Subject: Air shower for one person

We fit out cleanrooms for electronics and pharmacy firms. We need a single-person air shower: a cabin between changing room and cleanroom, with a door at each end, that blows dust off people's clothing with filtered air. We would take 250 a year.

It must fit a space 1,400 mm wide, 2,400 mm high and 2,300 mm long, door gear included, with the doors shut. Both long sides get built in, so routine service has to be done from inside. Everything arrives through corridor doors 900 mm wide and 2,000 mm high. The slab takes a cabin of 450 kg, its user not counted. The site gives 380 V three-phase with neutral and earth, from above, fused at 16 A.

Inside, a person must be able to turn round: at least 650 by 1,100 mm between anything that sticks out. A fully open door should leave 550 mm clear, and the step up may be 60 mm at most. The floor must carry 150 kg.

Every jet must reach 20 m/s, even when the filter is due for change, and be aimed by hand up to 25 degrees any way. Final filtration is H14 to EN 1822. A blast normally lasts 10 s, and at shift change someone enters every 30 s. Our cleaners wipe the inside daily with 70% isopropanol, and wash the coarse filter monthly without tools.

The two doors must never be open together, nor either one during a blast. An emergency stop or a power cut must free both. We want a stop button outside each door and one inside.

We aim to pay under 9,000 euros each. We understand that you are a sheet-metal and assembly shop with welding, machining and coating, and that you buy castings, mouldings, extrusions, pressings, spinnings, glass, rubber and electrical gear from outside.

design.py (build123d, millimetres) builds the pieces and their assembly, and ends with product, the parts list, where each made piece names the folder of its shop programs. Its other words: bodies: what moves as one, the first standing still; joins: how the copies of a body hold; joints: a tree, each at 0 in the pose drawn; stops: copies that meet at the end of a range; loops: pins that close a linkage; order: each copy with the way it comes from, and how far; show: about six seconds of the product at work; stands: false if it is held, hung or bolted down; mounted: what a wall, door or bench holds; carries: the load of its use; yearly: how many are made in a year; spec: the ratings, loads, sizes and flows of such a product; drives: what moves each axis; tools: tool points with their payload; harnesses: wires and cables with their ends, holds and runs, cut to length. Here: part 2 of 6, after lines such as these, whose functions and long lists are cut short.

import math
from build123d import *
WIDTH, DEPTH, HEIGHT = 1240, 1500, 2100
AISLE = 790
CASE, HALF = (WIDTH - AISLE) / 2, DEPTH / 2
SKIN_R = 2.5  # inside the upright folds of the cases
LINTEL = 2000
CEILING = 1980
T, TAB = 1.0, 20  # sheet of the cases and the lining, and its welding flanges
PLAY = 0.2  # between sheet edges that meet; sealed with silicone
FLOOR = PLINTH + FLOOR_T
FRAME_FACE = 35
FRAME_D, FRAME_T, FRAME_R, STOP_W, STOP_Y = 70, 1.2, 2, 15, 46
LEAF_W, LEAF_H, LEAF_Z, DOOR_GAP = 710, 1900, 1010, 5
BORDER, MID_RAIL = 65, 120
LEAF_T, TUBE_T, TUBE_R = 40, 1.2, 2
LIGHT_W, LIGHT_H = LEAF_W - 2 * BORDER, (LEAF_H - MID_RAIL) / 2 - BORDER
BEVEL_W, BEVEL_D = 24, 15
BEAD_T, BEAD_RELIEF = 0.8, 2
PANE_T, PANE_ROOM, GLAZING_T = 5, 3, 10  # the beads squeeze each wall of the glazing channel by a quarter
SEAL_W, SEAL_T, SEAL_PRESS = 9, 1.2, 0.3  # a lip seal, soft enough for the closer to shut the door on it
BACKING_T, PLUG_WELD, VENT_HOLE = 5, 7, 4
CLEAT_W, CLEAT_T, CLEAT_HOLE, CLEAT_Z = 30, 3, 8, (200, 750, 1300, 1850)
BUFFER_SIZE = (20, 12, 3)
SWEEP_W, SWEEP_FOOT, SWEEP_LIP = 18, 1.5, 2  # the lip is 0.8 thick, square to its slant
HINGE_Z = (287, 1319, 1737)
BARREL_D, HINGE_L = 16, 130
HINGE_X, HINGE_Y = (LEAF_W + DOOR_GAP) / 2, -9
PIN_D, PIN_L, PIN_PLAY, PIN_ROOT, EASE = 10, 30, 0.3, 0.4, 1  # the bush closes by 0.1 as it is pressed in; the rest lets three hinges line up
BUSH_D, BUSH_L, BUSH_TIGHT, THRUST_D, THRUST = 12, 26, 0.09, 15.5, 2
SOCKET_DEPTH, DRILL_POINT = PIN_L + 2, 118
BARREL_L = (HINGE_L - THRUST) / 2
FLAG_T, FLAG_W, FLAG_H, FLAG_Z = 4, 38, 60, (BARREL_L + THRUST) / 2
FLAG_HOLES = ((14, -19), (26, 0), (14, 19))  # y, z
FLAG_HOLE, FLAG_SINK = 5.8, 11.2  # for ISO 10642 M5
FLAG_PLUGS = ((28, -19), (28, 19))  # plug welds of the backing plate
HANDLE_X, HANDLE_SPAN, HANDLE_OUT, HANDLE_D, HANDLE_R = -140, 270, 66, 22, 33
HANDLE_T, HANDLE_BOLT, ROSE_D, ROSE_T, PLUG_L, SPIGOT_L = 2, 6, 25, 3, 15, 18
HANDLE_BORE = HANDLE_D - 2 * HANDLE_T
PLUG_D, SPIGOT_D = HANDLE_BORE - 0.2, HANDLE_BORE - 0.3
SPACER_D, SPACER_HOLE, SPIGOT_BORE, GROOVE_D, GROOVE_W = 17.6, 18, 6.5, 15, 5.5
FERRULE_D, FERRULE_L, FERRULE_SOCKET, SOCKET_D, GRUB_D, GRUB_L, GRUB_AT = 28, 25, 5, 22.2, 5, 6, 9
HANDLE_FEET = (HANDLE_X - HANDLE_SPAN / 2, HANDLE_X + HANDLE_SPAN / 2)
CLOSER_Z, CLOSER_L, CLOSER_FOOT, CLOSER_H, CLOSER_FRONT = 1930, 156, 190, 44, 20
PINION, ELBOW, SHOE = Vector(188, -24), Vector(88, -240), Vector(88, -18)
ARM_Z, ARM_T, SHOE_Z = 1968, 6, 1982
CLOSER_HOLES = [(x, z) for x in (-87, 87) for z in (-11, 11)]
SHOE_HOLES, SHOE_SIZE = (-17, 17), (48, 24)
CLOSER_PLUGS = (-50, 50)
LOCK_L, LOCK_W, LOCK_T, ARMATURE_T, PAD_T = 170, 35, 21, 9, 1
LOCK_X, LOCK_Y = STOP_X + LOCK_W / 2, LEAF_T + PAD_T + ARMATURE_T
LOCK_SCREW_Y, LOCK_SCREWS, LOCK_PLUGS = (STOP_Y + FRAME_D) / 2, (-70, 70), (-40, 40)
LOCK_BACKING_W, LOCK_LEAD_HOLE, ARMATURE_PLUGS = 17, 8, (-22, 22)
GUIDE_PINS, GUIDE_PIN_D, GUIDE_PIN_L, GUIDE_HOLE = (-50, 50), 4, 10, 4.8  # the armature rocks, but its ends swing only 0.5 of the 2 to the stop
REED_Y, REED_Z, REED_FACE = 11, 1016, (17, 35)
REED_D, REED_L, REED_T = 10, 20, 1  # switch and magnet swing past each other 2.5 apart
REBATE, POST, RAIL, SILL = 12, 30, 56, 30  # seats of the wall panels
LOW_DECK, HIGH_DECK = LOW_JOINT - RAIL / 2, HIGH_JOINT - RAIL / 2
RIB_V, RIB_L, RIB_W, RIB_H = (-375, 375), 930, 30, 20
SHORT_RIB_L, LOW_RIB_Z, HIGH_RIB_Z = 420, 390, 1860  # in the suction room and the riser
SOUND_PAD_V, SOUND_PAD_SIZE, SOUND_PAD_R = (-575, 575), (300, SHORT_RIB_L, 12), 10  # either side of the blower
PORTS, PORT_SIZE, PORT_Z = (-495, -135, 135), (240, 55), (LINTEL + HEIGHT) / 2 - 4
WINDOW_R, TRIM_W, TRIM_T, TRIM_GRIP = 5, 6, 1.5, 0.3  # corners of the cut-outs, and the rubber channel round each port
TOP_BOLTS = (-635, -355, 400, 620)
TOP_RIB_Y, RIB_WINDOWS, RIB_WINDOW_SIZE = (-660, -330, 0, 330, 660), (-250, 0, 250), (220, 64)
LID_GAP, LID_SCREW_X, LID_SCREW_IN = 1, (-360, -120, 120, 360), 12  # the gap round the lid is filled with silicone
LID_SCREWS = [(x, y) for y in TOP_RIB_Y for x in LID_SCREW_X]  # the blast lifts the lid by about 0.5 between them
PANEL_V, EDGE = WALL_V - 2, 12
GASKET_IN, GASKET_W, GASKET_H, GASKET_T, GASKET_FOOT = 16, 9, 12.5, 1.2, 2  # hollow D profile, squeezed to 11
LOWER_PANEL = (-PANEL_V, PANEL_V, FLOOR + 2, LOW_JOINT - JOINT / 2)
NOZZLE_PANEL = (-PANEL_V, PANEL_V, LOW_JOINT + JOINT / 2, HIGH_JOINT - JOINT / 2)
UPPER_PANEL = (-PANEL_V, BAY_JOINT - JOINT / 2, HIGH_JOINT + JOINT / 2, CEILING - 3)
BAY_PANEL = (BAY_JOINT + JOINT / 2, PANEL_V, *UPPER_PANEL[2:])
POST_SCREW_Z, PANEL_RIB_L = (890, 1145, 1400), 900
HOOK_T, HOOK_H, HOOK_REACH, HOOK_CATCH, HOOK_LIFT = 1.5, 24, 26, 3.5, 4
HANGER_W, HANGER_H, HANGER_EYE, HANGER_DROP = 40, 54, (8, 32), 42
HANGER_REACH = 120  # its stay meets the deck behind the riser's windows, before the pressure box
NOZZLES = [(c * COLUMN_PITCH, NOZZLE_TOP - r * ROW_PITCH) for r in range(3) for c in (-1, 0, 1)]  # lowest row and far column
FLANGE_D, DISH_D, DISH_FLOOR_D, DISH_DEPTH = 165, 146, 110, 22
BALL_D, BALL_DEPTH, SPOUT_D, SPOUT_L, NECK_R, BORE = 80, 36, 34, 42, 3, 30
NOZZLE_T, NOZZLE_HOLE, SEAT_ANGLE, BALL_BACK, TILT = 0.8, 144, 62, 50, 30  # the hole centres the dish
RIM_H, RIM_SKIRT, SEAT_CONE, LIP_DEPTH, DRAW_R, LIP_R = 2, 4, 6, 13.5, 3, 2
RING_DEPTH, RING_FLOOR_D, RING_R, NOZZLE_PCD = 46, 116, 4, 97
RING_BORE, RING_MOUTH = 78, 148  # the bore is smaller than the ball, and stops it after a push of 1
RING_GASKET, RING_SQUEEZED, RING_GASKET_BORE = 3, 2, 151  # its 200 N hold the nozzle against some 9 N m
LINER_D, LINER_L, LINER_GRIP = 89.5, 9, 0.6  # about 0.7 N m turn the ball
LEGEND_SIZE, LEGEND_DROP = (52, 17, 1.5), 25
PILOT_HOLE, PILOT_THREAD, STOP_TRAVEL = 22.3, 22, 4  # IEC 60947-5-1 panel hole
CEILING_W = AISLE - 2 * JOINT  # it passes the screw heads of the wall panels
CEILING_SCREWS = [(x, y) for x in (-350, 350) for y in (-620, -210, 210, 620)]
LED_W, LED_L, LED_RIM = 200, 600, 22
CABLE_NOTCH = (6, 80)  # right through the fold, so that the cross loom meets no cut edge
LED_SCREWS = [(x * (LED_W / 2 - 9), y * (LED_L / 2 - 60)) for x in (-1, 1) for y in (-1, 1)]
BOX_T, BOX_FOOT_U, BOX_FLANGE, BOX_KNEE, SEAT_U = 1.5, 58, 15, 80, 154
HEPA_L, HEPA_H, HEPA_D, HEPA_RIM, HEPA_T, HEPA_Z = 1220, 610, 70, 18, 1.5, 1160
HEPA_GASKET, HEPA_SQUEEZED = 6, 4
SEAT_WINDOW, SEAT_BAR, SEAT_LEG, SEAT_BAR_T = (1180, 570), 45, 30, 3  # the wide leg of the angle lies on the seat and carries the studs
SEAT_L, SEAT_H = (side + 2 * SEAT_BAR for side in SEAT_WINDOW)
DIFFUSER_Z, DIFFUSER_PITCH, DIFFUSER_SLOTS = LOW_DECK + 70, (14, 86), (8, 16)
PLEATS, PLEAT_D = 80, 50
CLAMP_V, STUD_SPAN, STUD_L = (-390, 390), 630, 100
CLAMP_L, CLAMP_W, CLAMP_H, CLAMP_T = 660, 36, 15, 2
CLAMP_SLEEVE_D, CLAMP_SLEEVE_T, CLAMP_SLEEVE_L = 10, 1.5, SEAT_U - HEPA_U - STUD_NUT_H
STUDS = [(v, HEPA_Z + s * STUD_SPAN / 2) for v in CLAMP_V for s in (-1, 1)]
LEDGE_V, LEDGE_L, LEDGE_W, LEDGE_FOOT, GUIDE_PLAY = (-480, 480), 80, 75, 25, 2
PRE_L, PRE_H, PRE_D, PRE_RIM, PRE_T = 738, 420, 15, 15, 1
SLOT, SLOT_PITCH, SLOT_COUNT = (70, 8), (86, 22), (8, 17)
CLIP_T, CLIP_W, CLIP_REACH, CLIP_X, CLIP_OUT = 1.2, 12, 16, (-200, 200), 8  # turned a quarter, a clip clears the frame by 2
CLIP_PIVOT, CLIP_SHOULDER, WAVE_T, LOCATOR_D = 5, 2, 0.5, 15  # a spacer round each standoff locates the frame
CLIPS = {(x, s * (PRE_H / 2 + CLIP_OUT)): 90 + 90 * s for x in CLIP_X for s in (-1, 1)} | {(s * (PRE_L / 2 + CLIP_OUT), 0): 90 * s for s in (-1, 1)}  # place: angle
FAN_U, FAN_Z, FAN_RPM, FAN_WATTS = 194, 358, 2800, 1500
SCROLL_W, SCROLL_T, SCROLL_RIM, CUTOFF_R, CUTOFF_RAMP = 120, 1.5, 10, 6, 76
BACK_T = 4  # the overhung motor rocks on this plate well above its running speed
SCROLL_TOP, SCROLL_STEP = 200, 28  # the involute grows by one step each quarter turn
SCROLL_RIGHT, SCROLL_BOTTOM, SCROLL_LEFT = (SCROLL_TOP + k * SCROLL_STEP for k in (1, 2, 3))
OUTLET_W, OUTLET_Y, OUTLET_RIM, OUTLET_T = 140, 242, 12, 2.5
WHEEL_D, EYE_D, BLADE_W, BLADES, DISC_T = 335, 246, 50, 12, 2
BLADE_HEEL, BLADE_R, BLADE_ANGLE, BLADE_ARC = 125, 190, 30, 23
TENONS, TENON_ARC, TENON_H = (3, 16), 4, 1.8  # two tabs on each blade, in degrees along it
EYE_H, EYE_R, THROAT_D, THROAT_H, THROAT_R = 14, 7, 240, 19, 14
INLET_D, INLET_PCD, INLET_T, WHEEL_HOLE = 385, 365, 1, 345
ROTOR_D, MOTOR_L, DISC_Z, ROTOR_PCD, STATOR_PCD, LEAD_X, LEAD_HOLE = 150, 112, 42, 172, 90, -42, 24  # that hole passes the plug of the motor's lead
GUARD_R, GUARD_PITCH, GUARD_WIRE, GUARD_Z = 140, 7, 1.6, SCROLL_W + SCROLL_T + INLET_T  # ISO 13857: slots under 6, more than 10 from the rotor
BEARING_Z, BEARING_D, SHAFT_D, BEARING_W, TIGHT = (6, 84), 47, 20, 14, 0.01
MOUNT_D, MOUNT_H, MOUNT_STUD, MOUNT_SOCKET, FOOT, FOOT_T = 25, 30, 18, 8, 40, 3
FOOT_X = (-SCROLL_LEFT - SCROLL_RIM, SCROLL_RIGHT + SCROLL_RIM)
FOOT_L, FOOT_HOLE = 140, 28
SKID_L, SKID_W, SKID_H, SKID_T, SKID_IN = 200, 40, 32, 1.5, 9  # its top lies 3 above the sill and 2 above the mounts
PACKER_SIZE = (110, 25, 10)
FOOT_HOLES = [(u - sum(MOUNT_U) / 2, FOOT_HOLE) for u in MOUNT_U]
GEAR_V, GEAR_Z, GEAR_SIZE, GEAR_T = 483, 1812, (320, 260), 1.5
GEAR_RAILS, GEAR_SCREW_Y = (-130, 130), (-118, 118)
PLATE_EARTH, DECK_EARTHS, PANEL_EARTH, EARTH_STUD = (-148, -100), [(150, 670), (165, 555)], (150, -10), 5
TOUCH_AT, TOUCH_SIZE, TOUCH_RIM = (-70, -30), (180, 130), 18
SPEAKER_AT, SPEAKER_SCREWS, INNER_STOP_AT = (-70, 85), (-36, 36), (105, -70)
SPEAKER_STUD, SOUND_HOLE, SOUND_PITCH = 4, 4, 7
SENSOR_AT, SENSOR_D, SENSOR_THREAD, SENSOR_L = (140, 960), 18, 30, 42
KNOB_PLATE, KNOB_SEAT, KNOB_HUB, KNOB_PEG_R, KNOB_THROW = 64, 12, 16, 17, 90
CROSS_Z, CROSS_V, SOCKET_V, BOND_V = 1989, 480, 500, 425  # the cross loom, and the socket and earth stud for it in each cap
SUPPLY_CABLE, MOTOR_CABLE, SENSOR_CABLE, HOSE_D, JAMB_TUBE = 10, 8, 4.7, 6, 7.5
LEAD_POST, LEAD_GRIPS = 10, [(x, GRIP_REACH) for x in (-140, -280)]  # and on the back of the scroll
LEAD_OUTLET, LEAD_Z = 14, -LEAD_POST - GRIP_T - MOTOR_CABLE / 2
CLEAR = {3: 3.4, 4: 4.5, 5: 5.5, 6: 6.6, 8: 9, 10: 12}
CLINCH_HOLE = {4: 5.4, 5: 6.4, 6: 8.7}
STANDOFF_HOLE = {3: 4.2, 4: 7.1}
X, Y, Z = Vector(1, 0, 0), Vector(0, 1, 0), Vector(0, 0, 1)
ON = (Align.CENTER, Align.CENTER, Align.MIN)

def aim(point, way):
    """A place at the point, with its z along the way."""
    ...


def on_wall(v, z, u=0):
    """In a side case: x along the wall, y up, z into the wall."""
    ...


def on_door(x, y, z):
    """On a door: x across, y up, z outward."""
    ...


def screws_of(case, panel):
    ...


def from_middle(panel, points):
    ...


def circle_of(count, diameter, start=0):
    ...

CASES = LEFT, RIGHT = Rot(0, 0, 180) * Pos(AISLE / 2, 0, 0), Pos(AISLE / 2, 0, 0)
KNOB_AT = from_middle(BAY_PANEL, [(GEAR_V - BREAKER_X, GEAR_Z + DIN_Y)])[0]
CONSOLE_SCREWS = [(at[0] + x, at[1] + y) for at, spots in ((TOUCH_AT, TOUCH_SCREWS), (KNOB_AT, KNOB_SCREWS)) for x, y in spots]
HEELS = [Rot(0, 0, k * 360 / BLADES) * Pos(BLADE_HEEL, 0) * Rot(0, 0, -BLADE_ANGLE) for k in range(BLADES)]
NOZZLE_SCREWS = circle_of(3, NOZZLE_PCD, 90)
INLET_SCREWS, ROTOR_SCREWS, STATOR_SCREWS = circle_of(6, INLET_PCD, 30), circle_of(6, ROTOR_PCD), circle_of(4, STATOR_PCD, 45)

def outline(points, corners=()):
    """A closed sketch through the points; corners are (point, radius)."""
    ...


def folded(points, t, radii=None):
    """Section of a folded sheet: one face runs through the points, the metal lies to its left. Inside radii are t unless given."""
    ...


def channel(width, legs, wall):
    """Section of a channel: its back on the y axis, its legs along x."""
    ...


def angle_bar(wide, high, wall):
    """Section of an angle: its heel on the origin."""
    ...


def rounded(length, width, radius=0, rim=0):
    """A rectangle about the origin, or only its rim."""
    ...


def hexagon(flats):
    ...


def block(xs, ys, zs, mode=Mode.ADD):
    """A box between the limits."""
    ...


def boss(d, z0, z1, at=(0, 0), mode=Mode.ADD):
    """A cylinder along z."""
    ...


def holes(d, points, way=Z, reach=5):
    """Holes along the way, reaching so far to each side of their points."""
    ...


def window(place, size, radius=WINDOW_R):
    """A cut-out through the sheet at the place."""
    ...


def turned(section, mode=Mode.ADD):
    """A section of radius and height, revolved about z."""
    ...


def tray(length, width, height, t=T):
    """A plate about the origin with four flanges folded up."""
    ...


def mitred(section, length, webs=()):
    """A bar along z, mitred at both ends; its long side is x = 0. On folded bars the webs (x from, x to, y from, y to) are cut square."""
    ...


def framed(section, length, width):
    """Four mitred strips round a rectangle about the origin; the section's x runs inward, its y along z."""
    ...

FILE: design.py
def hat(length):
    """A top-hat stiffener along y, its feet on z = 0."""
    x, top = RIB_W / 2, RIB_H - T
    extrude(Plane.XZ * folded([(-x - TAB, 0), (-x, 0), (-x, top), (x, top), (x, 0), (x + TAB, 0)], T), length / 2, both=True)


def make_wall_rib():
    with BuildPart() as p:
        hat(RIB_L)
    return p.part


def make_short_rib():
    with BuildPart() as p:
        hat(SHORT_RIB_L)
    return p.part


def make_sound_pad():
    """Foam that deadens the blower; it lies ahead of the HEPA filter."""
    # Its facing film and its adhesive back aren't drawn
    with BuildPart() as p:
        extrude(rounded(*SOUND_PAD_SIZE[:2], SOUND_PAD_R), SOUND_PAD_SIZE[2])
    return p.part


def make_gear_rail():
    with BuildPart() as p:
        hat(GEAR_SIZE[1])
        holes(CLINCH_HOLE[5], [(0, y, RIB_H) for y in GEAR_SCREW_Y])
    return p.part


def make_pressure_box():
    """Stands between the decks: wide over the blower's outlet, then set back to seat the HEPA filter. The skins are its back and ends."""
    top, shoulder = HIGH_DECK - LOW_DECK - T, BOX_KNEE + SEAT_U - BOX_FOOT_U
    with BuildPart() as p:
        extrude(Plane.XZ * folded([(SEAT_U + TAB, top), (SEAT_U, top), (SEAT_U, shoulder), (BOX_FOOT_U, BOX_KNEE), (BOX_FOOT_U, 0), (BOX_FOOT_U + BOX_FLANGE, 0)], BOX_T), HALF - T, both=True)
        for s in (1, -1):
            block((0, CASE), (s * (HALF - 3 * T), s * HALF), (0, TAB), Mode.SUBTRACT)
        window(on_wall(0, HEPA_Z - LOW_DECK - T, SEAT_U), SEAT_WINDOW)
        holes(CLEAR[6], [(SEAT_U, v, z - LOW_DECK - T) for v, z in STUDS], X)
    return p.part


def seat_bar(length):
    """One side of the angle frame that is welded behind the HEPA seat and keeps it flat under the gasket."""
    with BuildPart() as p:
        add(Plane.YZ * mitred(angle_bar(SEAT_BAR, SEAT_LEG, SEAT_BAR_T), length))
    return p.part


def make_seat_long_bar():
    with BuildPart() as p:
        add(seat_bar(SEAT_L))
        holes(CLINCH_HOLE[6], [(v, (SEAT_H - STUD_SPAN) / 2) for v in CLAMP_V])
    return p.part


def make_seat_short_bar():
    return seat_bar(SEAT_H)


def make_diffuser():
    """A slotted shelf across the foot of the pressure box: it spreads the blower's jet along the HEPA filter, and guards the outlet while that is out."""
    front, back, seam = BOX_FOOT_U + BOX_T, CASE - T, T + SKIN_R + PLAY
    with BuildPart() as p:
        extrude(Plane.XZ * folded([(back, -TAB), (back, 0), (front, 0), (front, -TAB)], T), HALF - T - SKIN_R, both=True)
        block((CASE - TAB - T, CASE), (-seam, seam), (-TAB, 0), Mode.SUBTRACT)
        with BuildSketch():
            with Locations(((front + back) / 2, 0)), GridLocations(*DIFFUSER_PITCH, *DIFFUSER_SLOTS):
                SlotOverall(*SLOT, rotation=90)
        extrude(amount=-T, mode=Mode.SUBTRACT)
    return p.part


def make_filter_ledge():
    """Carries or guides the HEPA filter while it is clamped."""
    with BuildPart() as p:
        extrude(Plane.XZ * folded([(0, -LEDGE_FOOT), (0, 0), (-LEDGE_W, 0)], BOX_T), LEDGE_L / 2, both=True)
    return p.part


# ---------------------------------------------------------------- top case and ceiling


def make_top_pan():
    """The cross duct; its ends are the fascias over the doors."""
    with BuildPart() as p:
        tray(AISLE, DEPTH, HEIGHT - LINTEL)
        for case in CASES:
            for v in PORTS:
                window(case * on_wall(v, PORT_Z - LINTEL), PORT_SIZE)
            holes(CLINCH_HOLE[6], [(case * Pos(0, v, PORT_Z - LINTEL)).position for v in TOP_BOLTS], X)
        holes(STANDOFF_HOLE[4], CEILING_SCREWS)
    return p.part


def make_top_lid():
    """Coated apart from the open pan, and screwed to its ribs; it comes off for cleaning."""
    with BuildPart() as p:
        tray(AISLE - 2 * (T + LID_GAP), DEPTH - 2 * (T + LID_GAP), TAB)
        holes(CLEAR[5], LID_SCREWS)
    return p.part


def make_top_rib():
    """Ties the lid to the pan; its windows leave no dead room in the duct."""
    high = HEIGHT - LINTEL - 2 * T
    with BuildPart() as p:
        extrude(Plane.YZ * folded([(TAB, high), (0, high), (0, 0), (TAB, 0)], T), AISLE / 2 - 4 * T - LID_GAP, both=True)
        for x in RIB_WINDOWS:
            window(on_door(x, 0, high / 2), RIB_WINDOW_SIZE)
        holes(CLINCH_HOLE[4], [(x, LID_SCREW_IN, high) for x in LID_SCREW_X])
    return p.part


def make_port_trim():
    """A rubber channel round a port. It grips the edges of side case and top case together, and seals their joint."""
    lip = TRIM_W - TRIM_T
    size, corner = [side + 2 * lip for side in PORT_SIZE], WINDOW_R + lip
    with BuildPart() as p:
        extrude(rounded(*size, corner, TRIM_W), T + TRIM_T, both=True)
        extrude(rounded(*size, corner, lip), T - TRIM_GRIP, both=True, mode=Mode.SUBTRACT)
    return p.part


def make_ceiling():
    with BuildPart() as p:
        tray(CEILING_W, 2 * PANEL_V, LINTEL - CEILING)
        window(Pos(), (LED_W - 2 * LED_RIM + 1, LED_L - 2 * LED_RIM + 1), 2)
        holes(CLEAR[4], CEILING_SCREWS)
        holes(CLINCH_HOLE[4], LED_SCREWS)
        for s in (1, -1):
            extrude(Pos(s * CEILING_W / 2, s * CROSS_V) * rounded(*CABLE_NOTCH), LINTEL - CEILING, mode=Mode.SUBTRACT)
    return p.part


# ---------------------------------------------------------------- wall panels


def wall_panel(panel, case=0):
    """A stainless tray, face down. Its edges, and a spacer at each screw, stop on the rails and set the squeeze of its gasket."""
    tray(panel[1] - panel[0], panel[3] - panel[2], REBATE)
    holes(STANDOFF_HOLE[4], from_middle(panel, screws_of(case, panel)))


def make_panel_gasket(panel):
    """A hollow D profile with bonded mitres, inside the ring of screws."""
    r = GASKET_W / 2
    with BuildSketch() as section:
        for inset, foot, mode in ((0, 0, Mode.ADD), (GASKET_T, GASKET_FOOT, Mode.SUBTRACT)):
            left, right = (inset, GASKET_H - r), (GASKET_W - inset, GASKET_H - r)
            with BuildLine():
                Polyline(left, (inset, foot), (GASKET_W - inset, foot), right)
                ThreePointArc(right, (r, GASKET_H - inset), left)
            make_face(mode=mode)
    length, width = panel[1] - panel[0] - 2 * GASKET_IN, panel[3] - panel[2] - 2 * GASKET_IN
    with BuildPart() as p:
        framed(section.sketch, length, width)
        holes(VENT_HOLE / 2, [(0, -width / 2, GASKET_H / 2)], Y, r)
    return p.part


def make_nozzle_panel():
    with BuildPart() as p:
        wall_panel(NOZZLE_PANEL)
        holes(NOZZLE_HOLE, from_middle(NOZZLE_PANEL, NOZZLES))
    return p.part


def make_filter_panel():
    """The nozzle panel before the HEPA filter; it also carries the infrared sensor."""
    with BuildPart() as p:
        add(make_nozzle_panel())
        holes(SENSOR_D + 0.3, from_middle(NOZZLE_PANEL, [SENSOR_AT]))
    return p.part


def make_panel_rib():
    """Bonded behind a nozzle panel, between two columns: it carries the plenum's pressure to the rails."""
    with BuildPart() as p:
        hat(PANEL_RIB_L)
    return p.part


def make_panel_hook():
    """Spot welded behind a wall panel. Its blade rests on y = 0 and carries the panel; the ramped nose drops behind a rail or a hanger and draws that edge onto its gasket.
    The screws in the other edges keep the panel from lifting."""
    catch = REBATE + 2 * PLAY
    under = [(0, -1), (0, catch), (-HOOK_CATCH, catch + 1), (-HOOK_CATCH, catch + 4), (HOOK_CATCH, HOOK_REACH + 1), (-HOOK_H, HOOK_REACH + 1), (-HOOK_H, -1)]
    with BuildPart() as p:
        extrude(Plane.XZ * folded([(-HOOK_T / 2, HOOK_REACH), (-HOOK_T / 2, 0), (TAB, 0)], HOOK_T), HOOK_H, both=True)
        extrude(Plane.YZ * outline(under), TAB, both=True, mode=Mode.SUBTRACT)
    return p.part


def make_panel_hanger():
    """Spot welded under the upper deck, its back in line with that of the rail, with an eye for a hook of the nozzle panel.
    Its tail is folded back up to the deck as a stay, against the plenum's pressure on the panel."""
    stay = [(HANGER_REACH, -HOOK_T), (HANGER_REACH + TAB, -HOOK_T)]
    with BuildPart() as p:
        extrude(Plane.XZ * folded([(TAB, 0), (0, 0), (0, -HANGER_H), *stay], HOOK_T), HANGER_W / 2, both=True)
        window(on_wall(0, HANGER_EYE[1] / 2 - HANGER_DROP), HANGER_EYE, 1)
    return p.part


def make_lower_panel():
    with BuildPart() as p:
        wall_panel(LOWER_PANEL)
    return p.part


def make_return_grille():
    with BuildPart() as p:
        wall_panel(LOWER_PANEL)
        with BuildSketch():
            with GridLocations(*SLOT_PITCH, *SLOT_COUNT):
                SlotOverall(*SLOT)
        extrude(amount=T, mode=Mode.SUBTRACT)
        holes(STANDOFF_HOLE[4], CLIPS)
    return p.part


def make_upper_panel():
    with BuildPart() as p:
        wall_panel(UPPER_PANEL)
    return p.part


def make_service_panel():
    with BuildPart() as p:
        wall_panel(BAY_PANEL, case=1)
    return p.part


def make_control_panel():
    """Carries the touch panel, the main switch's handle, the inner stop button and the speaker, which sounds into the cabin through three rings of holes."""
    sound = [(0, 0), *(at for ring in (1, 2, 3) for at in circle_of(6 * ring, 2 * ring * SOUND_PITCH))]
    with BuildPart() as p:
        wall_panel(BAY_PANEL)
        window(Pos(*TOUCH_AT), [side - 2 * TOUCH_RIM + 1 for side in TOUCH_SIZE], 2)
        holes(CLINCH_HOLE[4], CONSOLE_SCREWS)
        holes(KNOB_HUB, [KNOB_AT])
        holes(PILOT_HOLE, [INNER_STOP_AT])
        holes(EARTH_STUD, [PANEL_EARTH])
        holes(SOUND_HOLE, [Vector(SPEAKER_AT) + at for at in sound])
        holes(SPEAKER_STUD, [Vector(SPEAKER_AT) + (x, 0) for x in SPEAKER_SCREWS])
    return p.part


def make_legend_plate():
    with BuildPart() as p:
        extrude(rounded(*LEGEND_SIZE[:2], 1), LEGEND_SIZE[2])
    return p.part


# ---------------------------------------------------------------- nozzles


def socket_line():
    """Corners of the socket's back from its rim to the top of its cone, and the radii of its bends."""
    normal, up = Vector(0, -1).rotate(Axis.Z, SEAT_ANGLE), Vector(-1, 0).rotate(Axis.Z, SEAT_ANGLE)
    seat = Vector(0, BALL_DEPTH) + normal * (BALL_D / 2)
    root = seat + up * ((DISH_DEPTH - seat.Y) / up.Y)
    rim = [(FLANGE_D / 2, 0), (FLANGE_D / 2 - RIM_SKIRT, -RIM_H), (DISH_D / 2, -RIM_H)]
    return [*rim, (DISH_FLOOR_D / 2, DISH_DEPTH), root, seat + up * SEAT_CONE], [DRAW_R, DRAW_R, DRAW_R, LIP_R]


def make_nozzle_socket():
    """Raised rim, dish, and a conical lip that seats the ball."""
    corners, radii = socket_line()
    with BuildPart() as p:
        turned(folded(corners, NOZZLE_T, radii))
        boss(FLANGE_D, -BALL_DEPTH, BALL_DEPTH, mode=Mode.INTERSECT)
        boss(BALL_D, 0, LIP_DEPTH, mode=Mode.SUBTRACT)
        holes(CLEAR[4], [(*at, DISH_DEPTH) for at in NOZZLE_SCREWS], reach=2)
    return p.part


def make_nozzle_ball():
    """A hollow ball about the origin, open at the back, with its spout toward -z."""
    with BuildPart() as p:
        with BuildSketch(Plane.XZ):
            for inset, mode in ((0, Mode.ADD), (NOZZLE_T, Mode.SUBTRACT)):
                r, spout, tip = BALL_D / 2 - inset, SPOUT_D / 2 - inset, inset - SPOUT_L
                neck = (spout, -math.sqrt(r * r - spout * spout))
                with BuildSketch(mode=mode) as half:
                    with BuildLine():
                        Polyline((0, r), (0, tip), (spout, tip), neck)
                        ThreePointArc(neck, (r, 0), (0, r))
                    make_face()
                    fillet(half.vertices().sort_by_distance(neck)[0], NECK_R + inset)
                    fillet(half.vertices().sort_by_distance((spout, tip))[0], 2 * NOZZLE_T - inset)
            Polygon((0, 0), Vector(BALL_D, 0).rotate(Axis.Z, BALL_BACK), (0, BALL_D), align=None, mode=Mode.SUBTRACT)
        revolve(axis=Axis.Z)
        holes(BORE, [(0, 0, -SPOUT_L)])
    return p.part


def ring_line():
    """Corners of the ring's front from its opening to its rim, and the radii of its bends."""
    return [(RING_BORE / 2, RING_DEPTH), (RING_FLOOR_D / 2, RING_DEPTH), (RING_MOUTH / 2, T + RING_SQUEEZED), (FLANGE_D / 2, T + RING_SQUEEZED)], [RING_R, RING_R]


def make_nozzle_ring():
    """Presses its gasket onto the back of the panel, and the liner onto the ball; three standoffs set both squeezes."""
    corners, radii = ring_line()
    with BuildPart() as p:
        turned(folded(corners, T, radii))
        holes(STANDOFF_HOLE[4], [(*at, RING_DEPTH) for at in NOZZLE_SCREWS], reach=2)
    return p.part


def make_nozzle_gasket():
    """Self-adhesive closed-cell sponge between panel and ring: it takes up the scatter of the two pressings, and draws the socket's rim onto the wall."""
    return make_ring(RING_GASKET_BORE, FLANGE_D, RING_GASKET)


def make_nozzle_liner():
    """About the ball's centre; its seat is tight on the ball."""
    back = RING_DEPTH - BALL_DEPTH
    with BuildPart() as p:
        boss(LINER_D, back - LINER_L, back)
        Sphere(BALL_D / 2 - LINER_GRIP, mode=Mode.SUBTRACT)
    return p.part


# ---------------------------------------------------------------- filters


def filter_bar(length, depth, rim, wall):
    """One side of a filter's frame: along x, its back on y = 0, its depth along z."""
    with BuildPart() as p:
        add(Plane.YZ * mitred(channel(depth, rim, wall), length))
    return p.part


def make_hepa_long_bar():
    return filter_bar(HEPA_L, HEPA_D, HEPA_RIM, HEPA_T)


def make_hepa_short_bar():
    return filter_bar(HEPA_H, HEPA_D, HEPA_RIM, HEPA_T)


def make_prefilter_long_bar():
    return filter_bar(PRE_L, PRE_D, PRE_RIM, PRE_T)


def make_prefilter_short_bar():
    return filter_bar(PRE_H, PRE_D, PRE_RIM, PRE_T)


def make_hepa_media():
    """Upright pleats with their potted edge."""
    length, high, potting = HEPA_L - 2 * HEPA_T, HEPA_H - 2 * HEPA_T, 8
    step, front = (length - potting) / (2 * PLEATS), (HEPA_D - PLEAT_D) / 2
    folds = [((k - PLEATS) * step, front + k % 2 * (PLEAT_D - 5)) for k in range(2 * PLEATS + 1)]
    with BuildPart() as p:
        extrude(Plane.XY.offset(HEPA_T) * rounded(length, high, rim=potting), HEPA_D - 2 * HEPA_T)
        extrude(Plane.XZ * outline(folds + [(x, z + 5) for x, z in folds[::-1]]), (high - potting) / 2, both=True)
    return p.part


def make_hepa_gasket():
    with BuildPart() as p:
        extrude(rounded(HEPA_L - 4, HEPA_H - 4, rim=HEPA_RIM - 3), HEPA_GASKET / 2, both=True)
    return p.part


def make_prefilter_media():
    with BuildPart() as p:
        Box(PRE_L - 2 * PRE_T, PRE_H - 2 * PRE_T, PRE_D - 2 * PRE_T, align=ON)
    return p.part


def make_clamp_bar():
    """Two of these press the HEPA filter onto its gasket, with some 2700 N from four nuts."""
    with BuildPart() as p:
        extrude(Plane.XZ * folded([(-CLAMP_W / 2, CLAMP_H), (-CLAMP_W / 2, 0), (CLAMP_W / 2, 0), (CLAMP_W / 2, CLAMP_H)], CLAMP_T), CLAMP_L / 2, both=True)
        holes(CLEAR[6], [(0, -STUD_SPAN / 2), (0, STUD_SPAN / 2)])
    return p.part


def make_clamp_sleeve():
    """Stops the clamp bar when the HEPA gasket is squeezed by a third; further tightening loads only sleeve and stud."""
    return make_ring(CLAMP_SLEEVE_D - 2 * CLAMP_SLEEVE_T, CLAMP_SLEEVE_D, CLAMP_SLEEVE_L)

def make_turn_clip():
    with BuildPart() as p:
        with BuildSketch():
            SlotCenterPoint((0, CLIP_REACH / 2), (0, CLIP_REACH), CLIP_W)
            Circle((CLIP_PIVOT + 0.3) / 2, mode=Mode.SUBTRACT)
        extrude(amount=CLIP_T)
    return p.part


# ---------------------------------------------------------------- blower


def scroll_side():
    left, right = FOOT_X
    bottom, top, neck = -SCROLL_BOTTOM - SCROLL_RIM, SCROLL_TOP + SCROLL_RIM, OUTLET_W - SCROLL_LEFT + SCROLL_RIM
    return outline([(left, bottom), (right, bottom), (right, top), (neck, top), (neck, OUTLET_Y), (left, OUTLET_Y)], [((right, top), top + SCROLL_STEP / 2), ((neck, top), 10)])


def make_scroll_back():
    with BuildPart() as p:
        extrude(scroll_side(), BACK_T, dir=Z)
        holes(CLEAR[8], STATOR_SCREWS)
        holes(LEAD_HOLE, [(LEAD_X, 0)])
        holes(STANDOFF_HOLE[4], LEAD_GRIPS)
    return p.part


def make_scroll_front():
    with BuildPart() as p:
        extrude(scroll_side(), SCROLL_T, dir=Z)
        holes(WHEEL_HOLE, [(0, 0)])
        holes(CLINCH_HOLE[5], INLET_SCREWS)
    return p.part


def make_scroll_wrapper():
    """Cut-off, four rolled arcs of growing radius, and the straight side of the outlet."""
    tongue = OUTLET_W - SCROLL_LEFT
    path = [(tongue, OUTLET_Y), (tongue, SCROLL_TOP - CUTOFF_RAMP), (tongue + CUTOFF_RAMP, SCROLL_TOP), (SCROLL_RIGHT, SCROLL_TOP),
            (SCROLL_RIGHT, -SCROLL_BOTTOM), (-SCROLL_LEFT, -SCROLL_BOTTOM), (-SCROLL_LEFT, OUTLET_Y)]
    arcs = [SCROLL_TOP + (k - 0.5) * SCROLL_STEP - 2 for k in range(4)]
    with BuildPart() as p:
        extrude(folded(path, SCROLL_T, [CUTOFF_R, *arcs]), SCROLL_W, dir=Z)
    return p.part


def outlet_rim():
    return rounded(OUTLET_W + 2 * OUTLET_RIM, SCROLL_W + 2 * OUTLET_RIM, 4, OUTLET_RIM)


def make_outlet_flange():
    with BuildPart() as p:
        extrude(outlet_rim(), OUTLET_T)
    return p.part


def make_outlet_collar():
    """Sponge 14 thick, as squeezed: it seals the outlet and lets the blower float."""
    with BuildPart() as p:
        extrude(outlet_rim(), LOW_DECK - FAN_Z - OUTLET_Y - OUTLET_T)
    return p.part


def make_blower_foot():
    """An angle along x, its heel on the axis."""
    with BuildPart() as p:
        extrude(Plane.YZ * angle_bar(FOOT, FOOT, FOOT_T), FOOT_L / 2, both=True)
        holes(CLEAR[6], FOOT_HOLES)
    return p.part


def make_blower_skid():
    """A channel along x, legs down on the pan: a foot of the blower slides in and out on it."""
    y = SKID_W / 2
    with BuildPart() as p:
        extrude(Plane.YZ * folded([(y, 0), (y, SKID_H), (-y, SKID_H), (-y, 0)], SKID_T), SKID_L / 2, both=True)
    return p.part


def make_blower_packer():
    """Slipped between a foot and its two mounts while the foot is levered up: it holds the blower off the skid and its collar against the deck."""
    with BuildPart() as p:
        Box(*PACKER_SIZE, align=ON)
        holes(CLEAR[6], [(x, 0) for x, _ in FOOT_HOLES], reach=PACKER_SIZE[2])
    return p.part


def make_inlet_ring():
    """A bell mouth that reaches into the impeller's eye."""
    with BuildPart() as p:
        turned(folded([(THROAT_D / 2, -THROAT_H), (THROAT_D / 2, 0), (INLET_D / 2, 0)], INLET_T, [THROAT_R]))
        holes(CLEAR[5], INLET_SCREWS)
    return p.part


def make_inlet_guard():
    """Wire rings on six spokes, each with an eye for a screw of the inlet ring."""
    with BuildPart() as p:
        with BuildSketch():
            for r in range(GUARD_R, 0, -GUARD_PITCH):
                Circle(r)
                Circle(r - GUARD_WIRE, mode=Mode.SUBTRACT)
            with PolarLocations(INLET_PCD / 4, 6, 30):
                Rectangle(INLET_PCD / 2, 2 * GUARD_WIRE)
            with Locations(*INLET_SCREWS):
                Circle(6)
                Circle(CLEAR[5] / 2, mode=Mode.SUBTRACT)
        extrude(amount=GUARD_WIRE)
    return p.part


def blade_strip(start, arc, zs, play=0):
    """A strip along the blade's curve: from an angle, over an arc, between two heights."""
    axis, more = Axis((-BLADE_R, 0, 0), Z), math.degrees(play / BLADE_R)
    section = Plane.XZ * Pos(SCROLL_T / 2, sum(zs) / 2) * rounded(SCROLL_T + play, zs[1] - zs[0])
    with BuildPart() as strip:
        revolve(section.rotate(axis, start - more / 2), axis, arc + more)
    return strip.part


def make_impeller_disc():
    """Centred on the motor's bell; its slots place the blades."""
    slots = [blade_strip(start, TENON_ARC, (0, DISC_T), PLAY) for start in TENONS]
    with BuildPart() as p:
        boss(WHEEL_D, 0, DISC_T)
        holes(ROTOR_D + 0.3, [(0, 0)])
        holes(CLEAR[6], ROTOR_SCREWS)
        with Locations(*HEELS):
            add(slots, mode=Mode.SUBTRACT)
    return p.part


def make_impeller_blade():
    """Backward curved, with two tabs; its heel stands on the origin."""
    with BuildPart() as p:
        add(blade_strip(0, BLADE_ARC, (0, BLADE_W)))
        add([blade_strip(start, TENON_ARC, (-TENON_H, 0)) for start in TENONS])
    return p.part


def make_impeller_shroud():
    with BuildPart() as p:
        turned(folded([(EYE_D / 2, EYE_H), (EYE_D / 2, 0), (WHEEL_D / 2, 0)], SCROLL_T, [EYE_R]))
    return p.part


def make_motor_stator():
    """Flange, bearing tube and wound core of the external-rotor motor; its lead leaves the side of the outlet behind the flange."""
    rear, front, seat = BEARING_Z[0] + BEARING_W, BEARING_Z[1], (BEARING_D - TIGHT) / 2
    with BuildPart() as p:
        turned(outline([(seat, 0), (60, 0), (60, 18), (66.5, 18), (66.5, 100), (seat, 100), (seat, front), (20.5, front), (20.5, rear), (seat, rear)]))
        holes(8, STATOR_SCREWS, reach=16)
        boss(LEAD_OUTLET, LEAD_Z - MOTOR_CABLE / 2 - 2, 0, (LEAD_X, 0))
    return p.part


def make_motor_rotor():
    """Bell, impeller flange and shaft."""
    r, front, shaft = ROTOR_D / 2, BEARING_Z[1] + BEARING_W, (SHAFT_D + TIGHT) / 2
    with BuildPart() as p:
        turned(outline([(0, 3), (shaft, 3), (shaft, front), (13, front), (13, MOTOR_L - 7), (67.5, MOTOR_L - 7), (67.5, 12), (r, 12), (r, DISC_Z - 10),
                        (95, DISC_Z - 10), (95, DISC_Z), (r, DISC_Z), (r, MOTOR_L), (0, MOTOR_L)], [((r, MOTOR_L), 14)]))
        holes(6, [(*at, DISC_Z - 5) for at in ROTOR_SCREWS])
    return p.part


def make_rubber_mount():
    with BuildPart() as p:
        boss(MOUNT_D, 0, MOUNT_H)
        boss(6, -MOUNT_STUD, 0)
        boss(6, MOUNT_H - MOUNT_SOCKET, MOUNT_H, mode=Mode.SUBTRACT)
    return p.part


# ---------------------------------------------------------------- door frames


def frame_bar(length):
    """Face, reveal, stop and back of the door frame, open toward the wall at x = 0."""
    stop, bend = FRAME_FACE + STOP_W, FRAME_R + FRAME_T
    section = folded([(0, 0), (FRAME_FACE, 0), (FRAME_FACE, STOP_Y), (stop, STOP_Y), (stop, FRAME_D), (0, FRAME_D)], FRAME_T, [FRAME_R] * 4)
    return mitred(section, length, [(FRAME_FACE - bend, FRAME_FACE + FRAME_T, 0, STOP_Y + bend), (stop - bend, stop, STOP_Y, FRAME_D)])


def jamb():
    """Stands on the origin, mitred at the top only."""
    with BuildPart() as p:
        add(frame_bar(2 * (LINTEL - FLOOR)))
        split(bisect_by=Plane.XY)
    return p.part


def hinge_holes(x, shift):
    """Screw holes and plug-weld holes for three hinge flags."""
    holes(CLEAR[5], [(x, y, level + shift + z) for level in HINGE_Z for y, z in FLAG_HOLES], X)
    holes(PLUG_WELD, [(x, y, level + shift + z) for level in HINGE_Z for y, z in FLAG_PLUGS], X)


def make_lock_jamb():
    with BuildPart() as p:
        add(jamb())
        for d, levels in ((CLEAR[5], LOCK_SCREWS), (PLUG_WELD, LOCK_PLUGS), (LOCK_LEAD_HOLE, [0])):
            holes(d, [(FRAME_FACE + STOP_W, LOCK_SCREW_Y, LEAF_Z + z - FLOOR) for z in levels], X)
        holes(REED_D, [(FRAME_FACE, REED_Y, REED_Z - FLOOR)], X)
    return p.part


def make_hinge_jamb():
    with BuildPart() as p:
        add(jamb())
        mirror(about=Plane.YZ, mode=Mode.REPLACE)
        hinge_holes(-FRAME_FACE, -FLAG_Z - FLOOR)
    return p.part


def make_frame_head():
    with BuildPart() as p:
        add(Rot(0, 90, 0) * frame_bar(AISLE))
        holes(CLEAR[5], [(SHOE.X + x, 0, SHOE_Z - LINTEL) for x in SHOE_HOLES], Y)
        holes(PLUG_WELD, [(SHOE.X, 0, SHOE_Z - LINTEL)], Y)
    return p.part


def make_cleat():
    """Carries a weld nut: across the open side of a jamb for its fixing screw, and inside the lock stile for the armature."""
    with BuildPart() as p:
        Box(FRAME_D - 2 * FRAME_T, CLEAT_W, CLEAT_T, align=ON)
        holes(CLEAT_HOLE, [(0, 0)])
    return p.part


def make_lock_backing():
    """Plug welded inside the stop: it spreads the pull of the magnet into both folds. The lock's leads pass through its middle."""
    with BuildPart() as p:
        extrude(rounded(LOCK_BACKING_W, LOCK_L, 2), BACKING_T)
        holes(5, [(0, z) for z in LOCK_SCREWS])
        holes(LOCK_LEAD_HOLE, [(0, 0)])
    return p.part


def make_shoe_backing():
    """Plug welded behind the face of the head, for the closer's shoe."""
    with BuildPart() as p:
        extrude(rounded(2 * SHOE_SIZE[0], SHOE_SIZE[1], 2), BACKING_T)
        holes(5, [(x, 0) for x in SHOE_HOLES])
    return p.part


def make_door_seal():
    """Runs up both stops and across the head: a foot on z = 0, and a slanted lip that the leaf bends back."""
    # The lip is 8 high when free, and is drawn nearly as the shut leaf holds it, at 6
    tip, root = STOP_Y - LEAF_T + SEAL_PRESS, 1.5 * SEAL_T
    section = outline([(0, 0), (SEAL_W, 0), (SEAL_W, SEAL_T), (root, SEAL_T), (SEAL_W + SEAL_T, tip), (SEAL_W, tip), (0, SEAL_T)])
    inset = FRAME_FACE + FRAME_R
    with BuildPart() as p:
        framed(section, AISLE - 2 * inset, 2 * (LINTEL - inset - FLOOR))
        split(bisect_by=Plane.XZ, keep=Keep.BOTTOM)
    return p.part


# ---------------------------------------------------------------- door leaves


def border_bar(length):
    return mitred(Pos(BORDER / 2, LEAF_T / 2) * rounded(BORDER, LEAF_T, TUBE_R, TUBE_T), length)


def make_lock_stile():
    x = LOCK_X + LEAF_W / 2
    with BuildPart() as p:
        add(border_bar(LEAF_H))
        holes(CLEAR[6], [(x, LEAF_T, 0)], Y)
        holes(GUIDE_HOLE, [(x, LEAF_T, z) for z in GUIDE_PINS], Y)
        holes(PLUG_WELD, [(x, LEAF_T, z) for z in ARMATURE_PLUGS], Y)
        holes(REED_D, [(0, REED_Y, REED_Z - LEAF_Z)], X)
    return p.part


def make_hinge_stile():
    with BuildPart() as p:
        add(Rot(0, 180, 0) * border_bar(LEAF_H))
        hinge_holes(0, FLAG_Z - LEAF_Z)
    return p.part


def make_top_rail():
    level = CLOSER_Z - LEAF_Z - LEAF_H / 2
    with BuildPart() as p:
        add(Rot(0, 90, 0) * border_bar(LEAF_W))
        holes(CLEAR[5], [(PINION.X + x, 0, level + z) for x, z in CLOSER_HOLES], Y)
        holes(PLUG_WELD, [(PINION.X + x, 0, level) for x in CLOSER_PLUGS], Y)
    return p.part


def make_bottom_rail():
    with BuildPart() as p:
        add(Rot(0, -90, 0) * border_bar(LEAF_W))
        holes(VENT_HOLE, [(0, 0.75 * LEAF_T, 0)])  # vents the welded border
    return p.part


def make_middle_rail():
    with BuildPart() as p:
        extrude(Plane.YZ * Pos(LEAF_T / 2, 0) * rounded(LEAF_T, MID_RAIL, TUBE_R, TUBE_T), LIGHT_W / 2, both=True)
        holes(CLEAR[HANDLE_BOLT], [(x, 0, 0) for x in HANDLE_FEET], Y)
        holes(SPACER_HOLE, [(x, LEAF_T, 0) for x in HANDLE_FEET], Y)
    return p.part


def bead(length):
    """A foot on the border, and the bevel that holds the pane's gasket. The bevel is mitred square through the sheet; foot and fold end short of the corner."""
    slope, end = Vector(BEVEL_W, BEVEL_D), length / 2 - PLAY
    with BuildPart() as p:
        extrude(folded([(0, BEVEL_D - 1), (0, 0), slope], BEAD_T), end - BEAD_RELIEF, both=True)
        for s in (1, -1):
            mitre = outline([(0, s * end), (2 * slope.length, s * (end - 2 * BEVEL_W)), (2 * slope.length, s * end)])
            extrude(Plane((0, 0, 0), x_dir=slope, z_dir=Z.cross(slope)) * mitre, 2 * BEAD_T, both=True, mode=Mode.SUBTRACT)
    return p.part


def make_long_bead():
    return bead(LIGHT_H)


def make_short_bead():
    return bead(LIGHT_W)


def pane(thickness):
    with BuildPart() as p:
        Box(LIGHT_W - 2 * PANE_ROOM, LIGHT_H - 2 * PANE_ROOM, thickness)
    return p.part


def make_window_pane():
    return pane(PANE_T)


def make_infill_skin():
    return pane(T)


def make_infill_core():
    return pane(PANE_T - 2 * T)


def make_glazing_gasket():
    with BuildPart() as p:
        extrude(rounded(LIGHT_W, LIGHT_H, rim=BEVEL_W + 0.5), GLAZING_T / 2, both=True)
        add(pane(PANE_T), mode=Mode.SUBTRACT)
    return p.part


def make_door_sweep():
    """Drawn free. Its thin lip trails outward, so the edge of the floor plate meets a slope of 25 degrees and lifts it with under 1 N."""
    drop = LEAF_Z - LEAF_H / 2 - FLOOR + SEAL_PRESS
    section = outline([(0, 0), (0, -SWEEP_FOOT), (SWEEP_W - 1.5 * SWEEP_LIP, -SWEEP_FOOT), (0, -drop), (SWEEP_LIP, -drop), (SWEEP_W - SWEEP_LIP / 2, -SWEEP_FOOT), (SWEEP_W, -SWEEP_FOOT), (SWEEP_W, 0)])
    with BuildPart() as p:
        extrude(Plane.YZ * section, LEAF_W / 2 - 1, both=True)
    return p.part


def make_hinge_flag():
    """x runs into the door gap; the countersunk face is on top."""
    with BuildPart() as p:
        extrude(Pos(HINGE_Y + BARREL_D / 2 + FLAG_W / 2, 0) * rounded(FLAG_W, FLAG_H, 1), FLAG_T)
        with Locations(*[(*at, FLAG_T) for at in FLAG_HOLES]):
            CounterSinkHole(FLAG_HOLE / 2, FLAG_SINK / 2, counter_sink_angle=90)
    return p.part


def make_hinge_backing():
    with BuildPart() as p:
        extrude(Pos(LEAF_T / 2, 0) * rounded(LEAF_T - 6, FLAG_H + 20, 2), BACKING_T)
        holes(5, FLAG_HOLES)
    return p.part


def make_hinge_pin():
    """The lower barrel, with the pin standing on its shoulder at z = 0."""
    with BuildPart() as p:
        boss(BARREL_D, -BARREL_L, 0)
        boss(PIN_D - PIN_PLAY, 0, PIN_L)
        ends = p.edges().filter_by(GeomType.CIRCLE).sort_by(Axis.Z)
        chamfer([ends[0], ends[-1]], EASE)
        fillet(p.edges().filter_by(GeomType.CIRCLE).sort_by_distance((0, 0, 0))[0], PIN_ROOT)
    return p.part


def make_hinge_socket():
    """The upper barrel, bored from below for its bush."""
    r, lead_in = BUSH_D / 2, EASE / 2
    with BuildPart() as p:
        boss(BARREL_D, 0, BARREL_L)
        chamfer(p.edges().sort_by(Axis.Z)[-1], EASE)
        turned(outline([(0, 0), (r + lead_in, 0), (r, lead_in), (r, SOCKET_DEPTH), (0, SOCKET_DEPTH + r / math.tan(math.radians(DRILL_POINT / 2)))]), Mode.SUBTRACT)
    return p.part


def make_hinge_bush():
    """Pressed into the socket; its collar carries the weight of the leaf."""
    with BuildPart() as p:
        boss(THRUST_D, -THRUST, 0)
        boss(BUSH_D + BUSH_TIGHT, 0, BUSH_L)
        chamfer(p.edges().sort_by(Axis.Z)[-1], EASE / 2)
        boss(PIN_D, -THRUST, BUSH_L, mode=Mode.SUBTRACT)
        chamfer(p.edges().filter_by(GeomType.CIRCLE).sort_by_distance((0, 0, -THRUST))[0], EASE / 2)
    return p.part


def make_door_handle():
    """A bent tube that stands on z = 0."""
    x, high = HANDLE_SPAN / 2, HANDLE_OUT - ROSE_T
    with BuildPart() as p:
        with BuildLine(Plane.XZ):
            FilletPolyline((-x, 0), (-x, high), (x, high), (x, 0), radius=HANDLE_R)
        with BuildSketch(Pos(-x, 0)):
            Circle(HANDLE_D / 2)
            Circle(HANDLE_D / 2 - HANDLE_T, mode=Mode.SUBTRACT)
        sweep()
    return p.part


def make_handle_ferrule():
    """Welded on each end of the inner handle. It slips over the spigot; its set screw enters the groove from below."""
    with BuildPart() as p:
        boss(FERRULE_D, 0, FERRULE_L)
        boss(HANDLE_BORE, 0, FERRULE_L, mode=Mode.SUBTRACT)
        chamfer(p.edges().group_by(Axis.Z)[0], EASE / 2)
        boss(SOCKET_D, FERRULE_L - FERRULE_SOCKET, FERRULE_L, mode=Mode.SUBTRACT)
        holes(GRUB_D, [(0, -FERRULE_D / 2, GRUB_AT)], Y, FERRULE_D / 2)
    return p.part


def make_handle_plug():
    """Rose and tapped plug in each end of the outer handle."""
    with BuildPart() as p:
        boss(ROSE_D, 0, ROSE_T)
        boss(PLUG_D, ROSE_T, ROSE_T + PLUG_L)
        chamfer(p.edges().sort_by(Axis.Z)[-1], EASE)
        boss(HANDLE_BOLT, 0, ROSE_T + PLUG_L, mode=Mode.SUBTRACT)
    return p.part


def make_handle_spigot():
    """A spacer through the rail, a rose, and a grooved spigot for the inner handle."""
    groove, end, foot = ROSE_T + GRUB_AT, ROSE_T + SPIGOT_L, TUBE_T - LEAF_T
    with BuildPart() as p:
        boss(SPACER_D, foot, 0)
        boss(ROSE_D, 0, ROSE_T)
        boss(SPIGOT_D, ROSE_T, end)
        chamfer(p.edges().sort_by(Axis.Z)[-1], EASE)
        turned(Pos(SPIGOT_D / 2, groove) * rounded(SPIGOT_D - GROOVE_D, GROOVE_W), Mode.SUBTRACT)
        boss(SPIGOT_BORE, foot, end, mode=Mode.SUBTRACT)
    return p.part


def make_closer_backing():
    with BuildPart() as p:
        extrude(rounded(CLOSER_FOOT + 6, CLOSER_H, 2), BACKING_T)
        holes(5, CLOSER_HOLES)
    return p.part


# ---------------------------------------------------------------- bought door gear


def make_closer_body():
    """About its pinion; the door lies toward +y."""
    r, back, front = CLOSER_H / 2, -PINION.Y, -CLOSER_FRONT
    with BuildPart() as p:
        extrude(Plane.YZ * outline([(back, -r), (back, r), (front, r), (front, -r)], [((front, r), 15), ((front, -r), 15)]), CLOSER_L / 2, both=True)
        extrude(Plane.XZ.offset(-back) * rounded(CLOSER_FOOT, CLOSER_H, 5), 10)
        boss(26, -r - 4, r + 4)
        boss(20, -r - 12, -r)
        fillet(p.edges().sort_by(Axis.Z)[0], 3)
        with Locations(aim((0, -1, 0), X)):
            Cylinder(14, CLOSER_L + 4)  # end plugs of the spring bore
        holes(6, [(-CLOSER_L / 2 - 2, -1, z) for z in (-6, 6)], X, 2)  # the two speed valves
        holes(CLEAR[5], [(x, back, z) for x, z in CLOSER_HOLES], Y, 11)
        boss(14.1, -r, r + 4, mode=Mode.SUBTRACT)
        boss(18.2, -8.05, 8.05, mode=Mode.SUBTRACT)
    return p.part


def make_closer_buffer():
    with BuildPart() as p:
        extrude(rounded(*BUFFER_SIZE[:2], 2), BUFFER_SIZE[2])
    return p.part


def make_closer_pinion():
    seat = ARM_Z - CLOSER_Z - 8
    with BuildPart() as p:
        boss(14, 1 - CLOSER_H / 2, seat)
        boss(18, -8, 8)
        block((-4.5, 4.5), (-4.5, 4.5), (seat, seat + 7.5 + ARM_T))
        boss(5, seat, seat + 8 + ARM_T, mode=Mode.SUBTRACT)
    return p.part


def make_closer_arm():
    """Along x from its square eye to the elbow pin."""
    length, top = (ELBOW - PINION).length, SHOE_Z - ARM_Z + 4
    with BuildPart() as p:
        extrude(outline([(0, -10), (length, -7), (length, 7), (0, 10)]), ARM_T, dir=Z)
        boss(24, -8, ARM_T)
        boss(18, 0, top - 8.05, (length, 0))
        boss(7, 0, top + 1, (length, 0))
        boss(13, top + 0.05, top + 4, (length, 0))
        block((-4.5, 4.5), (-4.5, 4.5), (-8, ARM_T), Mode.SUBTRACT)
    return p.part


def make_closer_link():
    """Along x from the shoe to the elbow: a sleeve, a lock nut and a threaded rod."""
    length = (ELBOW - SHOE).length
    with BuildPart() as p:
        with Locations(aim((0, 0, 0), X)):
            Cylinder(3.5, length, align=ON)
        with Locations(aim((14, 0, 0), X)):
            Cylinder(5.5, 40, align=ON)
        extrude(Plane.YZ.offset(54) * hexagon(11), 5)
        for x in (0, length):
            boss(16, -4, 4, (x, 0))
        holes(7.1, [(0, 0), (length, 0)])
    return p.part


def make_closer_shoe():
    """A fork about its pin; the frame lies toward +y."""
    back = -SHOE.Y
    with BuildPart() as p:
        extrude(Plane.XZ.offset(-back) * rounded(*SHOE_SIZE, 4), 3)
        for z in (-7.05, 4.05):
            extrude(Plane.XY.offset(z) * outline([(-10, back), (-8, -8), (8, -8), (10, back)], [((-8, -8), 7), ((8, -8), 7)]), 3, dir=Z)
        boss(7, -9, 9)
        holes(CLEAR[5], [(x, back, 0) for x in SHOE_HOLES], Y)
    return p.part


def make_lock_magnet():
    """Its pole face is y = 0."""
    with BuildPart() as p:
        block((-LOCK_W / 2, LOCK_W / 2), (0, LOCK_T), (-LOCK_L / 2, LOCK_L / 2))
        chamfer(p.edges().filter_by(Axis.Z), 1)
        holes(CLEAR[5], [(0, LOCK_SCREW_Y - LOCK_Y, z) for z in LOCK_SCREWS], X, LOCK_W)
    return p.part


def make_lock_armature():
    """Two guide pins in its back enter the stile and keep it from turning on its screw."""
    with BuildPart() as p:
        extrude(rounded(LOCK_W - 4, LOCK_L - 40, 2), ARMATURE_T)
        for y in GUIDE_PINS:
            boss(GUIDE_PIN_D, -GUIDE_PIN_L, 0, (0, y))
        with Locations((0, 0, ARMATURE_T - 0.5)):
            CounterSinkHole(CLEAR[6] / 2, 6.72, counter_sink_angle=90)
    return p.part


def make_door_contact():
    """The reed switch and its magnet have the same flush housing, with two spring wings that snap behind the sheet."""
    r = REED_D / 2 - 0.05
    with BuildPart() as p:
        turned(outline([(0, 0), (r, 0), (r, -FRAME_T), (r + 0.6, -FRAME_T), (r, -6), (r, -REED_L), (0, -REED_L)]))
        for s in (1, -1):
            block((s * 2.8, s * 3.6), (-REED_D, REED_D), (-REED_L / 2, 0), Mode.SUBTRACT)
            block((-2.8, 2.8), (s * 4, s * REED_D), (-REED_L / 2, 0), Mode.SUBTRACT)
        extrude(rounded(*REED_FACE, 2), REED_T)
    return p.part
